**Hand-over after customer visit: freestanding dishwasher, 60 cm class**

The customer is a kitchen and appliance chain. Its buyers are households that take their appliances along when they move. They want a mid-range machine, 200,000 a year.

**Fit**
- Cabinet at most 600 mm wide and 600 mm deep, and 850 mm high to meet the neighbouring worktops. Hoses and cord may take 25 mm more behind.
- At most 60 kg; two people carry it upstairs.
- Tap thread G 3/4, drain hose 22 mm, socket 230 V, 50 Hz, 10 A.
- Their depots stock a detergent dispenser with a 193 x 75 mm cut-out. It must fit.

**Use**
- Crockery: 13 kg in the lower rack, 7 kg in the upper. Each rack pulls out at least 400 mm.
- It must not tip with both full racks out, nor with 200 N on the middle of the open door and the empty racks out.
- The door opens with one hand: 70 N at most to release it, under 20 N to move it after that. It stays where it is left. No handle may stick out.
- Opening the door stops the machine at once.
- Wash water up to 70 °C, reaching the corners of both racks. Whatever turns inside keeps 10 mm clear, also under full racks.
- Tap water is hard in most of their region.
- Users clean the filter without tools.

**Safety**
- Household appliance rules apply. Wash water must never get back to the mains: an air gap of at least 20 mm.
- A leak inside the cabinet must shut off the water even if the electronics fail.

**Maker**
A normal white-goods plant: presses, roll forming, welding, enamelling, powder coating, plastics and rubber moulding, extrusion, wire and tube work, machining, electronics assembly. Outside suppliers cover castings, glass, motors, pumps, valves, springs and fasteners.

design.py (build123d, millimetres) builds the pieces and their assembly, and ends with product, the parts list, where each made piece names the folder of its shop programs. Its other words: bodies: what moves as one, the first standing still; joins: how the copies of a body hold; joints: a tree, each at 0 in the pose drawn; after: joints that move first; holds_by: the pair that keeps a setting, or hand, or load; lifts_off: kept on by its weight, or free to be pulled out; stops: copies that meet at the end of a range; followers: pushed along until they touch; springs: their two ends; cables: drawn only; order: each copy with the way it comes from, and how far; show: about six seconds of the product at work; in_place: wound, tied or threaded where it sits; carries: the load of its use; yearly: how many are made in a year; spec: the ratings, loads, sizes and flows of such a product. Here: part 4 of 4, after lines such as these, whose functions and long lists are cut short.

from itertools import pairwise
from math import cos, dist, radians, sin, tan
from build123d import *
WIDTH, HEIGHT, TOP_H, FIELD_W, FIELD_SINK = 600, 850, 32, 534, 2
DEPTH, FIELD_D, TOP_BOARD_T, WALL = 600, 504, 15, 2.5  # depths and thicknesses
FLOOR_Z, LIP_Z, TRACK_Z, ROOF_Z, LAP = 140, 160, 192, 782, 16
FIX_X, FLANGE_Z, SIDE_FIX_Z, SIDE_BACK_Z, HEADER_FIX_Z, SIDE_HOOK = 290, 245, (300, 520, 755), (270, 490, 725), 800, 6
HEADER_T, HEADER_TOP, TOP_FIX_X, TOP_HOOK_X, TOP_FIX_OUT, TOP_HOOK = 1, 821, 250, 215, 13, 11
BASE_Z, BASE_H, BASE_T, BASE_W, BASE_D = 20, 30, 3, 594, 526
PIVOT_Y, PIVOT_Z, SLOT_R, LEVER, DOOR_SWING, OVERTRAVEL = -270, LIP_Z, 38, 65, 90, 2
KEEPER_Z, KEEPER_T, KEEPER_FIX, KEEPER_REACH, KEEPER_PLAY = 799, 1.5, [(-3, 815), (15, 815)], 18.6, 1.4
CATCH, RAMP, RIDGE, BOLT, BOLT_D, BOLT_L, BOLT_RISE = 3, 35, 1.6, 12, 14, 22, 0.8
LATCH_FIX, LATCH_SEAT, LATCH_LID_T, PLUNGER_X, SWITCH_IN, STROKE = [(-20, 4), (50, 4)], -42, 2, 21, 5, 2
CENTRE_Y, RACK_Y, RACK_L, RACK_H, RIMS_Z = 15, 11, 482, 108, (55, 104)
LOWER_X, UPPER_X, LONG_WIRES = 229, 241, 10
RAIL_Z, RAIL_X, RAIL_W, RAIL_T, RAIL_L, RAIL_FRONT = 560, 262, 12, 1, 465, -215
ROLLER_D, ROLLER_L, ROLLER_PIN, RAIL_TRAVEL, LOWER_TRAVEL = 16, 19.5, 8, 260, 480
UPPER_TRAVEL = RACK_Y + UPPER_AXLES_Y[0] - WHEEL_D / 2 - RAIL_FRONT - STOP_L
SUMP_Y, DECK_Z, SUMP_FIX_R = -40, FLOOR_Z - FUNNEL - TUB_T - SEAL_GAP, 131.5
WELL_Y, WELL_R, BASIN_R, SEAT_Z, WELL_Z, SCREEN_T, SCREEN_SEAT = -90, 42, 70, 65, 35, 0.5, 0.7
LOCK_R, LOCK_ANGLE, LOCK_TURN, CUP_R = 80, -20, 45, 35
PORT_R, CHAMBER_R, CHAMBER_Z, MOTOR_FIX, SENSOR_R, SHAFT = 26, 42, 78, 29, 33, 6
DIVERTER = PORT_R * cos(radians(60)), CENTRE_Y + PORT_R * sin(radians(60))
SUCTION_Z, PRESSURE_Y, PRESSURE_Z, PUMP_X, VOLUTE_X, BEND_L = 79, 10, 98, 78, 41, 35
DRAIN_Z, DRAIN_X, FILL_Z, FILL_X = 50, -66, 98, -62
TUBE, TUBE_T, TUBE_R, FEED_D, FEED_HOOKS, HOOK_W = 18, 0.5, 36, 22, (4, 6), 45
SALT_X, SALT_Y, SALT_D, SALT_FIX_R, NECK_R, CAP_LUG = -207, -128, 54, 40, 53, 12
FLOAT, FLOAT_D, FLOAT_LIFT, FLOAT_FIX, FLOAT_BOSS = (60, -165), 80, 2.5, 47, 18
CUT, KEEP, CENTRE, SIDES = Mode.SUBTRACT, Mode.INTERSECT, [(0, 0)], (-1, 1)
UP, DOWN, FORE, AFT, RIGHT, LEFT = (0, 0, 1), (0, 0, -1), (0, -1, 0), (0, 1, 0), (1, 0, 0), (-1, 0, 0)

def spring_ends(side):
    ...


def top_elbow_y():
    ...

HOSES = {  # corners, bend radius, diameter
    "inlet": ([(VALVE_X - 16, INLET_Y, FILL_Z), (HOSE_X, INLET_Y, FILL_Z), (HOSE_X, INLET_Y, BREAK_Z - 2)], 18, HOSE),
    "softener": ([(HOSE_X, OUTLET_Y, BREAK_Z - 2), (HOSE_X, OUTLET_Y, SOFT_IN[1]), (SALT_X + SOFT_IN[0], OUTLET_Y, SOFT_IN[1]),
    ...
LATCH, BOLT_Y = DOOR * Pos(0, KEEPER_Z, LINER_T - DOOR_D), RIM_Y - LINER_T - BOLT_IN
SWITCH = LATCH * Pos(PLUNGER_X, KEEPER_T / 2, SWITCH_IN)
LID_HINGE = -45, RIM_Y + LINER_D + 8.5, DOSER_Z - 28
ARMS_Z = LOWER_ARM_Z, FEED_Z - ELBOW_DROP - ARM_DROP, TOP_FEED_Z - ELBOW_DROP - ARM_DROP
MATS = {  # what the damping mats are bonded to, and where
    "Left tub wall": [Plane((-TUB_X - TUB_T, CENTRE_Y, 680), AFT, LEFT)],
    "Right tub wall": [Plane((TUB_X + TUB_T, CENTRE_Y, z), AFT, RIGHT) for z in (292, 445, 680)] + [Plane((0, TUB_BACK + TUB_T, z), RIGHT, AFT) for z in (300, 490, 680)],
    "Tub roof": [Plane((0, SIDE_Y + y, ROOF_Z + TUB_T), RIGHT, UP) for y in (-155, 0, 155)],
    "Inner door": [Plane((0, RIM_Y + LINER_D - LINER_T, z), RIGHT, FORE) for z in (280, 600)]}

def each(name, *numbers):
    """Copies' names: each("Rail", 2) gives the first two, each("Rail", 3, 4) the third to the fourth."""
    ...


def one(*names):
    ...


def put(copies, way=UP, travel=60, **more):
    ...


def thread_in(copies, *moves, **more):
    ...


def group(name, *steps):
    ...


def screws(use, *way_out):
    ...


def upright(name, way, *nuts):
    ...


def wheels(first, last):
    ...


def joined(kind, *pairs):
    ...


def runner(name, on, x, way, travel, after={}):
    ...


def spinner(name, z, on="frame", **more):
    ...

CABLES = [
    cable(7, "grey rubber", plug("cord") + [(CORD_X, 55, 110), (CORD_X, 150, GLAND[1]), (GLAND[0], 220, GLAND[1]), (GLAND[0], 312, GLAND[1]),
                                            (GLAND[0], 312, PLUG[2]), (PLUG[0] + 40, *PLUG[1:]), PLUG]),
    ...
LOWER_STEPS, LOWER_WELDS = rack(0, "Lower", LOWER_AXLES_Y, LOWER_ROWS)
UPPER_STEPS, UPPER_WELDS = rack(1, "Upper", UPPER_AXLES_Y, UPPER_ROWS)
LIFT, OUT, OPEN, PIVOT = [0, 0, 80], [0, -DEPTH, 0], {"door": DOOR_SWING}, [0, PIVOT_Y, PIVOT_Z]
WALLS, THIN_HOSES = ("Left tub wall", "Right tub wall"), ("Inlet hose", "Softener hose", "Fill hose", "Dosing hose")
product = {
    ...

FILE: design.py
    "joins": [
        # seam, spot and projection welds in steel; hot-plate and ultrasonic welds in plastics
        *joined("weld", WALLS, *[(pan, wall) for pan in ("Tub floor", "Tub roof") for wall in WALLS], ("Top riser", WALLS[1]), ("Middle riser", WALLS[1]),
                ("Header-1", "Tub roof"), ("Header-2", "Tub roof"), *zip(each("Roller plate", 2), WALLS), ("Track-1", "Tub floor"), ("Track-2", "Tub floor"),
                ("Weld nut-1", "Left front upright"), ("Weld nut-2", "Left rear upright"), ("Weld nut-3", "Right front upright"), ("Weld nut-4", "Right rear upright"),
                *zip(each("Hinge nut", 4), 2 * ["Left front upright"] + 2 * ["Right front upright"]),
                ("Door stile-1", "Door skin"), ("Door stile-2", "Door skin"), ("Rack stop-1", "Inner door"), ("Rack stop-2", "Inner door"), ("Diverter cover", "Sump"), ("Overflow cap", "Sump"), ("Air break cover", "Air break"), ("Softener lid", "Softener"),
                ("Jet shell-1", "Lower arm shell"), ("Jet shell-2", "Middle arm shell"), ("Top jet shell", "Top arm shell"), ("Display lens", "Touch panel"),
                ("Filter mesh", "Filter cup")),
        *LOWER_WELDS, *UPPER_WELDS,
        *joined("glue", ("Worktop board", "Worktop frame"), ("Trim", "Fascia"), ("Touch panel", "Fascia"), ("Display tape", "Fascia"), ("Display", "Display tape"),
                *zip(each("Damping mat", 12), [name for name, planes in MATS.items() for _ in planes]), ("Roof pad", "Damping mat-9"),
                *zip(each("Wall pad", 3), (*each("Side panel", 2), "Damping mat-6")), ("Cable clip-1", "Right front upright"), ("Cable clip-2", "Right hinge arm"), ("Lower seal", "Inner door")),
        *joined("snap", *[("Door gasket", rim) for rim in (*WALLS, "Header")], ("Dispenser", "Inner door"), ("Water sensor", "Sump"), ("Brine valve", "Softener lid"),
                ("Hose elbow", "Softener lid"), *[("Feed tube", f"Upper cross wire-{i + 1}") for i in FEED_HOOKS], *[("Filter cup", screw) for screw in screws("filter")["put"]],
                *[(f"Rail stop-{n}", f"Rail-{(n + 1) // 2}") for n in range(1, 5)], *zip(each("Arm bush", 3), ("Diverter cover", "Feed tube", "Elbow-3"))),
        *joined("press", ("Cushion-1", "Base"), ("Cushion-2", "Base"), ("Cap gasket", "Softener lid"), ("Neck gasket", "Softener lid"), ("Sump gasket", "Sump"),
                ("Elbow-1", "Top riser"), ("Elbow-3", "Top riser"), ("Elbow-2", "Middle riser"), ("Dock", "Feed tube"), ("Elbow-1", "Diverter cover"), ("Elbow-2", "Diverter cover")),
        *joined("clamp", *zip(each("Push-on washer", 12), 2 * each("Lower axle", 4) + 2 * each("Upper axle", 2)),
                *[(f"Sleeve clip-{n}", f"Pump sleeve-{(n + 1) // 2}") for n in range(1, 9)],
                *zip(each("Hose clip", 8), [hose for hose in THIN_HOSES for _ in SIDES]), ("Drain clip", "Drain hose")),
        *joined("press", *[(sleeve, "Sump") for sleeve in each("Pump sleeve", 3)], *zip(each("Pump sleeve", 3), ("Wash pump", "Heater bend", "Drain pump")),
                ("Pump sleeve-4", "Wash pump"), ("Pump sleeve-4", "Heater bend"), ("Dosing hose", "Air break"), ("Dosing hose", "Hose elbow"),
                ("Inlet hose", "Inlet valve"), ("Inlet hose", "Air break"), ("Softener hose", "Air break"), ("Softener hose", "Softener"),
                ("Fill hose", "Softener"), ("Fill hose", "Sump"), ("Drain hose", "Drain pump")),
        *joined("rests", *[("Cutlery basket", wire) for wire in each("Long wire", 8, 9)]),
    ],
    "joints": [
        {"name": "door", "type": "hinge", "on": "frame", "moves": "door", "at": PIVOT, "axis": RIGHT, "range": [0, DOOR_SWING], "holds_by": ["Friction bush-4", "Right hinge arm-1"]},
        {"name": "bolt", "type": "slide", "on": "door", "moves": "bolt", "at": [0, BOLT_Y, KEEPER_Z], "axis": UP, "range": [-CATCH - 0.5, BOLT_RISE]},
        {"name": "plunger", "type": "slide", "on": "door", "moves": "plunger", "at": SWITCH.position, "axis": AFT, "range": [-0.5, STROKE]},
        {"name": "dispenser lid", "type": "hinge", "on": "door", "moves": "dispenser lid", "at": LID_HINGE, "axis": LEFT, "range": [0, 90], "holds_by": one("Dispenser", "Dispenser lid")},
        {"name": "lower rack", "type": "slide", "on": "frame", "moves": "lower rack", "at": [0, CENTRE_Y, TRACK_Z], "axis": FORE, "range": [0, LOWER_TRAVEL], "after": OPEN, "lifts_off": True},
        runner("right rail", "frame", RAIL_X, FORE, RAIL_TRAVEL), runner("upper rack", "right rail", RAIL_X, FORE, UPPER_TRAVEL),
        runner("left rail", "upper rack", -RAIL_X, AFT, UPPER_TRAVEL, {"upper rack": UPPER_TRAVEL}),
        spinner("lower arm", ARMS_Z[0]), spinner("middle arm", ARMS_Z[1], "upper rack"), spinner("top arm", ARMS_Z[2]),
        {"name": "diverter", "type": "hinge", "on": "frame", "moves": "diverter", "at": [*DIVERTER, CHAMBER_Z], "axis": UP, "holds_by": one("Diverter motor", "Motor shaft")},
        {"name": "float", "type": "slide", "on": "frame", "moves": "float", "at": [*FLOAT, BASE_Z + FLOAT_BOSS], "axis": UP, "range": [0, FLOAT_LIFT], "holds_by": "load"},
    ],
    "stops": [{"joint": joint, "at": at, "between": between} for joint, at, between in (
        ("door", DOOR_SWING, ["Right hinge arm-1", "Hinge screw-4"]), ("bolt", BOLT_RISE, one("Latch bolt", "Latch housing")),
        ("lower rack", 0, ["Lower rim-2", "Middle riser-1"]), ("lower rack", LOWER_TRAVEL, ["Wheel-1", "Rack stop-1"]), ("right rail", 0, ["Rail stop-3", "Roller-5"]), ("right rail", RAIL_TRAVEL, ["Rail stop-4", "Roller-7"]),
        ("upper rack", 0, ["Wheel-12", "Rail stop-4"]), ("upper rack", UPPER_TRAVEL, ["Wheel-11", "Rail stop-3"]),
        ("left rail", 0, ["Wheel-10", "Rail stop-2"]), ("left rail", UPPER_TRAVEL, ["Wheel-9", "Rail stop-1"]))],
    "followers": [{"joint": "bolt", "between": one("Latch bolt", "Keeper"), "toward": 1}, {"joint": "plunger", "between": one("Switch plunger", "Keeper"), "toward": 1}],
    "springs": [{"copy": f"Door spring-{n}", "from": ["door", a], "to": ["frame", b]} for n, (a, b) in enumerate(map(spring_ends, SIDES), 1)]
               + [{"copy": "Latch spring-1", "from": ["door", [0, BOLT_Y, KEEPER_Z + LATCH_SEAT]], "to": ["bolt", [0, BOLT_Y, KEEPER_Z - 2]]}],
    "cables": CABLES,
    "carries": [{"on": ["Worktop board-1"], "newtons": 400}, {"on": each("Long wire", LONG_WIRES), "newtons": 150},
                {"on": each("Long wire", LONG_WIRES + 1, 2 * LONG_WIRES), "newtons": 80}],
    "spec": {
        "size": [WIDTH, DEPTH, HEIGHT], "grams": 54000, "volts": 230, "watts": 1950, "mates": [["Inlet valve-1", "G3/4"]],
        "hot": {"Flow heater-1": 130, "Wash pump-1": 80}, "celsius": [0, 75],
        "loads": [{"joint": "door", "newtons": 230}],
        "flows": [{"of": "water", "bar": bar, "in": list(inlet), "out": list(outlet), "open": {"door": 0}, "bore": bore} for bar, inlet, outlet, bore in (
            (0.4, (PUMP_X - 30, WELL_Y, SUCTION_Z), (PUMP_X - 30, PRESSURE_Y, PRESSURE_Z), 18),  # wash
            (0.2, (DRAIN_X + 20, WELL_Y, DRAIN_Z), Vector(HOSES["drain"][0][-1]) + (0, 0, 3), 12))]},  # drain
    "order": [
        put("Left tub wall-1"), put("Right tub wall-1", RIGHT), put("Tub floor-1", DOWN, 80), put("Track-1", RIGHT), put("Track-2", LEFT),
        put(one("Top riser", "Middle riser"), UP, 650), put("Tub roof-1"), put(each("Header", 2)),
        put("Roller plate-1", LEFT), put("Roller plate-2", RIGHT),
        *upright("Left front", LEFT, put("Weld nut-1"), put(each("Hinge nut", 2), RIGHT)), *upright("Left rear", LEFT, put("Weld nut-2")),
        *upright("Right front", RIGHT, put("Weld nut-3"), put(each("Hinge nut", 3, 4), LEFT)), *upright("Right rear", RIGHT, put("Weld nut-4")),
        screws("front header"), screws("rear header"), screws("side front"), thread_in("Cable clip-1", [0, 60, 0], [0, 0, -140]),
        thread_in(each("Elbow", 2), [0, -20, 0], LIFT, OUT), thread_in("Elbow-3", list(top_elbow_y() * -20), [0, 0, -20], OUT), screws("elbow"),
        group("sump", put("Sump-1"), put("Diverter disc-1"), put(one("Diverter cover", "Overflow cap")), put("Shaft seal-1", DOWN), put(one("Diverter motor", "Motor shaft"), DOWN),
              screws("motor"), put("Water sensor-1", DOWN), put("Sump gasket-1"), put(each("Pump sleeve", 2), RIGHT, 120), put("Pump sleeve-3", LEFT, 120),
              put(each("Sleeve clip", 4), RIGHT, 120), put(each("Sleeve clip", 5, 6), LEFT, 120), put("Drain pump-1", LEFT, 90),
              group("pump", put(one("Wash pump", "Flow heater")), put("Pump sleeve-4", AFT), put(each("Sleeve clip", 7, 8), AFT), put("Heater bend-1", AFT)),
              put("@pump", RIGHT, 80)),
        put("@sump", DOWN, 160), screws("sump", LIFT, OUT),
        group("softener", put("Softener-1"), put("Lower sieve-1"), {"put": ["Resin-1"], "in_place": "poured"}, put("Upper sieve-1"), put("Softener lid-1", UP, 70),
              put(one("Brine valve", "Hose elbow")), put(one("Neck gasket", "Cap gasket"))),
        thread_in("@softener", [0, 0, -8], [0, 45, 0], [0, 0, -130]), screws("softener", LIFT, OUT),
        group("air break", put("Air break-1"), put("Air break cover-1", LEFT), put("Vent gasket-1", RIGHT)), put("@air break", LEFT),
        thread_in("Vent grille-1", [100, 0, 0], OUT), screws("vent"),
        group("rear cover", put("Rear cover-1"), put("Inlet valve-1", FORE), screws("valve"), put(each("Gland", 2) + one("Earth stud"), AFT), put("Toothed washer-1", FORE),
              put(each("Gland nut", 2) + one("Earth nut"), FORE)),
        put("@rear cover", AFT, 100), screws("cover"), put("Toe plate-1", FORE, 120), screws("toe left"), screws("toe right"),
        {"put": one(*THIN_HOSES, "Drain hose"), "in_place": "threaded"},
        {"put": each("Hose clip", 8) + one("Drain clip"), "in_place": "opened"},
        group("base", put("Base-1"), put("Plinth-1", FORE), screws("plinth"), put(one("Counterweight", "Board case") + each("Cushion", 2)), put(one("Flood switch", "Float")),
              screws("weight"), screws("case"), screws("flood"), put("Main board-1"), screws("main board"), put("Board lid-1"), screws("lid")),
        put("@base", DOWN, 80), screws("base"), put(one("Plug", "Supply hose"), AFT),
        *[step for n in range(1, 5) for step in (group(f"foot {n}", put(f"Foot-{n}"), put(f"Lock nut-{n}")), put(f"@foot {n}", DOWN))],
        thread_in("Filter screen-1", LIFT, OUT), screws("filter", LIFT, OUT),
        group("filter", put("Filter cup-1"), put("Filter mesh-1", UP, 80)),
        thread_in("@filter", [0, 0, 110], OUT, turn={"at": [0, WELL_Y, DECK_Z], "axis": UP, "angle": LOCK_TURN}),
        thread_in("Salt cap-1", [0, 0, 20], [30, 0, 0], [0, 0, 40], OUT, turn={"at": [SALT_X, SALT_Y, FLOOR_Z], "axis": UP, "angle": 90}),
        group("lower arm", put("Lower arm shell-1"), put("Arm bush-1"), put("Jet shell-1")), thread_in("@lower arm", [0, 0, 20], OUT),
        group("top arm", put("Top arm shell-1"), put("Arm bush-3", DOWN), put("Top jet shell-1", DOWN)), thread_in("@top arm", [0, 0, -20], OUT),
        *[step for n, s in enumerate(SIDES) for step in (
            group(f"rail {n + 1}", put(f"Rail-{n + 1}"), put(f"Rail stop-{2 * n + 2}", AFT), put([f"Roller-{4 * n + i}" for i in (1, 3)], DOWN), put([f"Roller-{4 * n + i}" for i in (2, 4)])),
            thread_in(f"@rail {n + 1}", [-s * 60, 0, 0], OUT), put(each("Roller screw", 4 * n + 1, 4 * n + 4), (-s, 0, 0), 30))],
        thread_in("Door gasket-1", [0, -6, 0], [0, 0, 22], [0, -60, 0]),
        group("upper rack", *UPPER_STEPS, *wheels(9, 12),
              thread_in("Feed tube-1", [0, 10, 0], [0, 0, -40]), put("Dock-1", AFT),
              group("middle arm", put("Middle arm shell-1"), put("Arm bush-2", DOWN), put("Jet shell-2", DOWN)), put("@middle arm", DOWN)),
        put("@upper rack", FORE, DEPTH), put(["Rail stop-1", "Rail stop-3"], FORE, 100),
        group("lower rack", *LOWER_STEPS, *wheels(1, 8), put("Cutlery basket-1", UP, 120)), put("@lower rack", FORE, DEPTH),
        group("door", put("Door skin-1"), put(each("Door stile", 2), AFT), put(one("Left hinge arm", "Right hinge arm"), DOWN, 220),
              thread_in("Cable clip-2", [-30, 0, 0], [0, 60, 0]),
              group("inner door", put("Inner door-1"), put(each("Rack stop", 2), AFT), put(one("Dispenser", "Dispenser lid"), AFT), put("Lower seal-1", DOWN), put(each("Damping mat", 11, 12), FORE),
                    group("latch", put("Latch housing-1"), group("bolt", put("Latch bolt-1"), put("Latch spring-1", DOWN)), put("@bolt", AFT),
                          put(one("Door switch", "Switch plunger"), AFT), put("Latch cover-1", AFT)),
                    put("@latch", FORE), screws("latch")),
              put("@inner door", AFT), screws("hinge"), screws("stile"),
              group("fascia", put("Fascia-1"), group("panel", put("Touch panel-1"), put("Display lens-1", AFT), put("Trim-1", AFT)), put("@panel", FORE),
                    put("Display tape-1", AFT), put("Display-1", AFT), put("Touch board-1", AFT), screws("touch board")),
              put("@fascia", FORE), screws("fascia")),
        thread_in("@door", [0, -150, 0], turn={"at": PIVOT, "axis": RIGHT, "angle": DOOR_SWING}),
        thread_in(each("Hinge plate", 2), [0, 90, 0]), thread_in(each("Friction bush", 1) + ["Friction bush-3"], [0, 90, 0]), thread_in(["Friction bush-2", "Friction bush-4"], [0, 60, 0]),
        *[put(each(name, 2 * n + 1, 2 * n + 2), (s, 0, 0), 30) for name in ("Friction washer", "Wave washer", "Hinge screw") for n, s in enumerate(SIDES)],
        put("Door spring-1", LEFT), put("Door spring-2", RIGHT),
        thread_in("Keeper-1", [0, 40, 0], [0, 0, 40], aside={"Latch bolt-1": [0, 0, -CATCH - 0.1]}), screws("keeper"),
        put("Damping mat-1", LEFT), put(each("Damping mat", 2, 4), RIGHT), put(each("Damping mat", 5, 7), AFT), put(each("Damping mat", 8, 10)), put("Roof pad-1"), put("Wall pad-3", AFT),
        *[step for n, s in enumerate(SIDES, 1) for step in (group(f"side {n}", put(f"Side panel-{n}"), put(f"Wall pad-{n}", (-s, 0, 0))),
                                                            thread_in(f"@side {n}", [0, 0, -SIDE_HOOK], [s * 40, 0, 0]))],
        put(each("Toothed washer", 2, 7), AFT, 14), screws("side rear"), screws("side foot"),  # the washers bite through the paint, and earth the panels
        group("worktop", put("Worktop frame-1"), put("Worktop board-1"), screws("worktop front")),
        thread_in("@worktop", [TOP_HOOK, 0, 0], [0, 0, 40]), screws("worktop rear"),
    ],
    "show": [
        {"light": True, "seconds": 0.5},
        {"move": {"door": DOOR_SWING}, "seconds": 1.2},
        {"move": {"lower rack": LOWER_TRAVEL, "right rail": RAIL_TRAVEL, "upper rack": UPPER_TRAVEL, "left rail": UPPER_TRAVEL}, "seconds": 1.2},
        {"move": {"lower rack": 0, "right rail": 0, "upper rack": 0, "left rail": 0}, "seconds": 1},
        {"move": {"lower arm": 720, "middle arm": 720, "top arm": 720, "diverter": 120, "dispenser lid": 90}, "seconds": 1.5},
        {"move": {"dispenser lid": 0}, "seconds": 0.3},
        {"move": {"door": 0}, "seconds": 1},
    ],
}
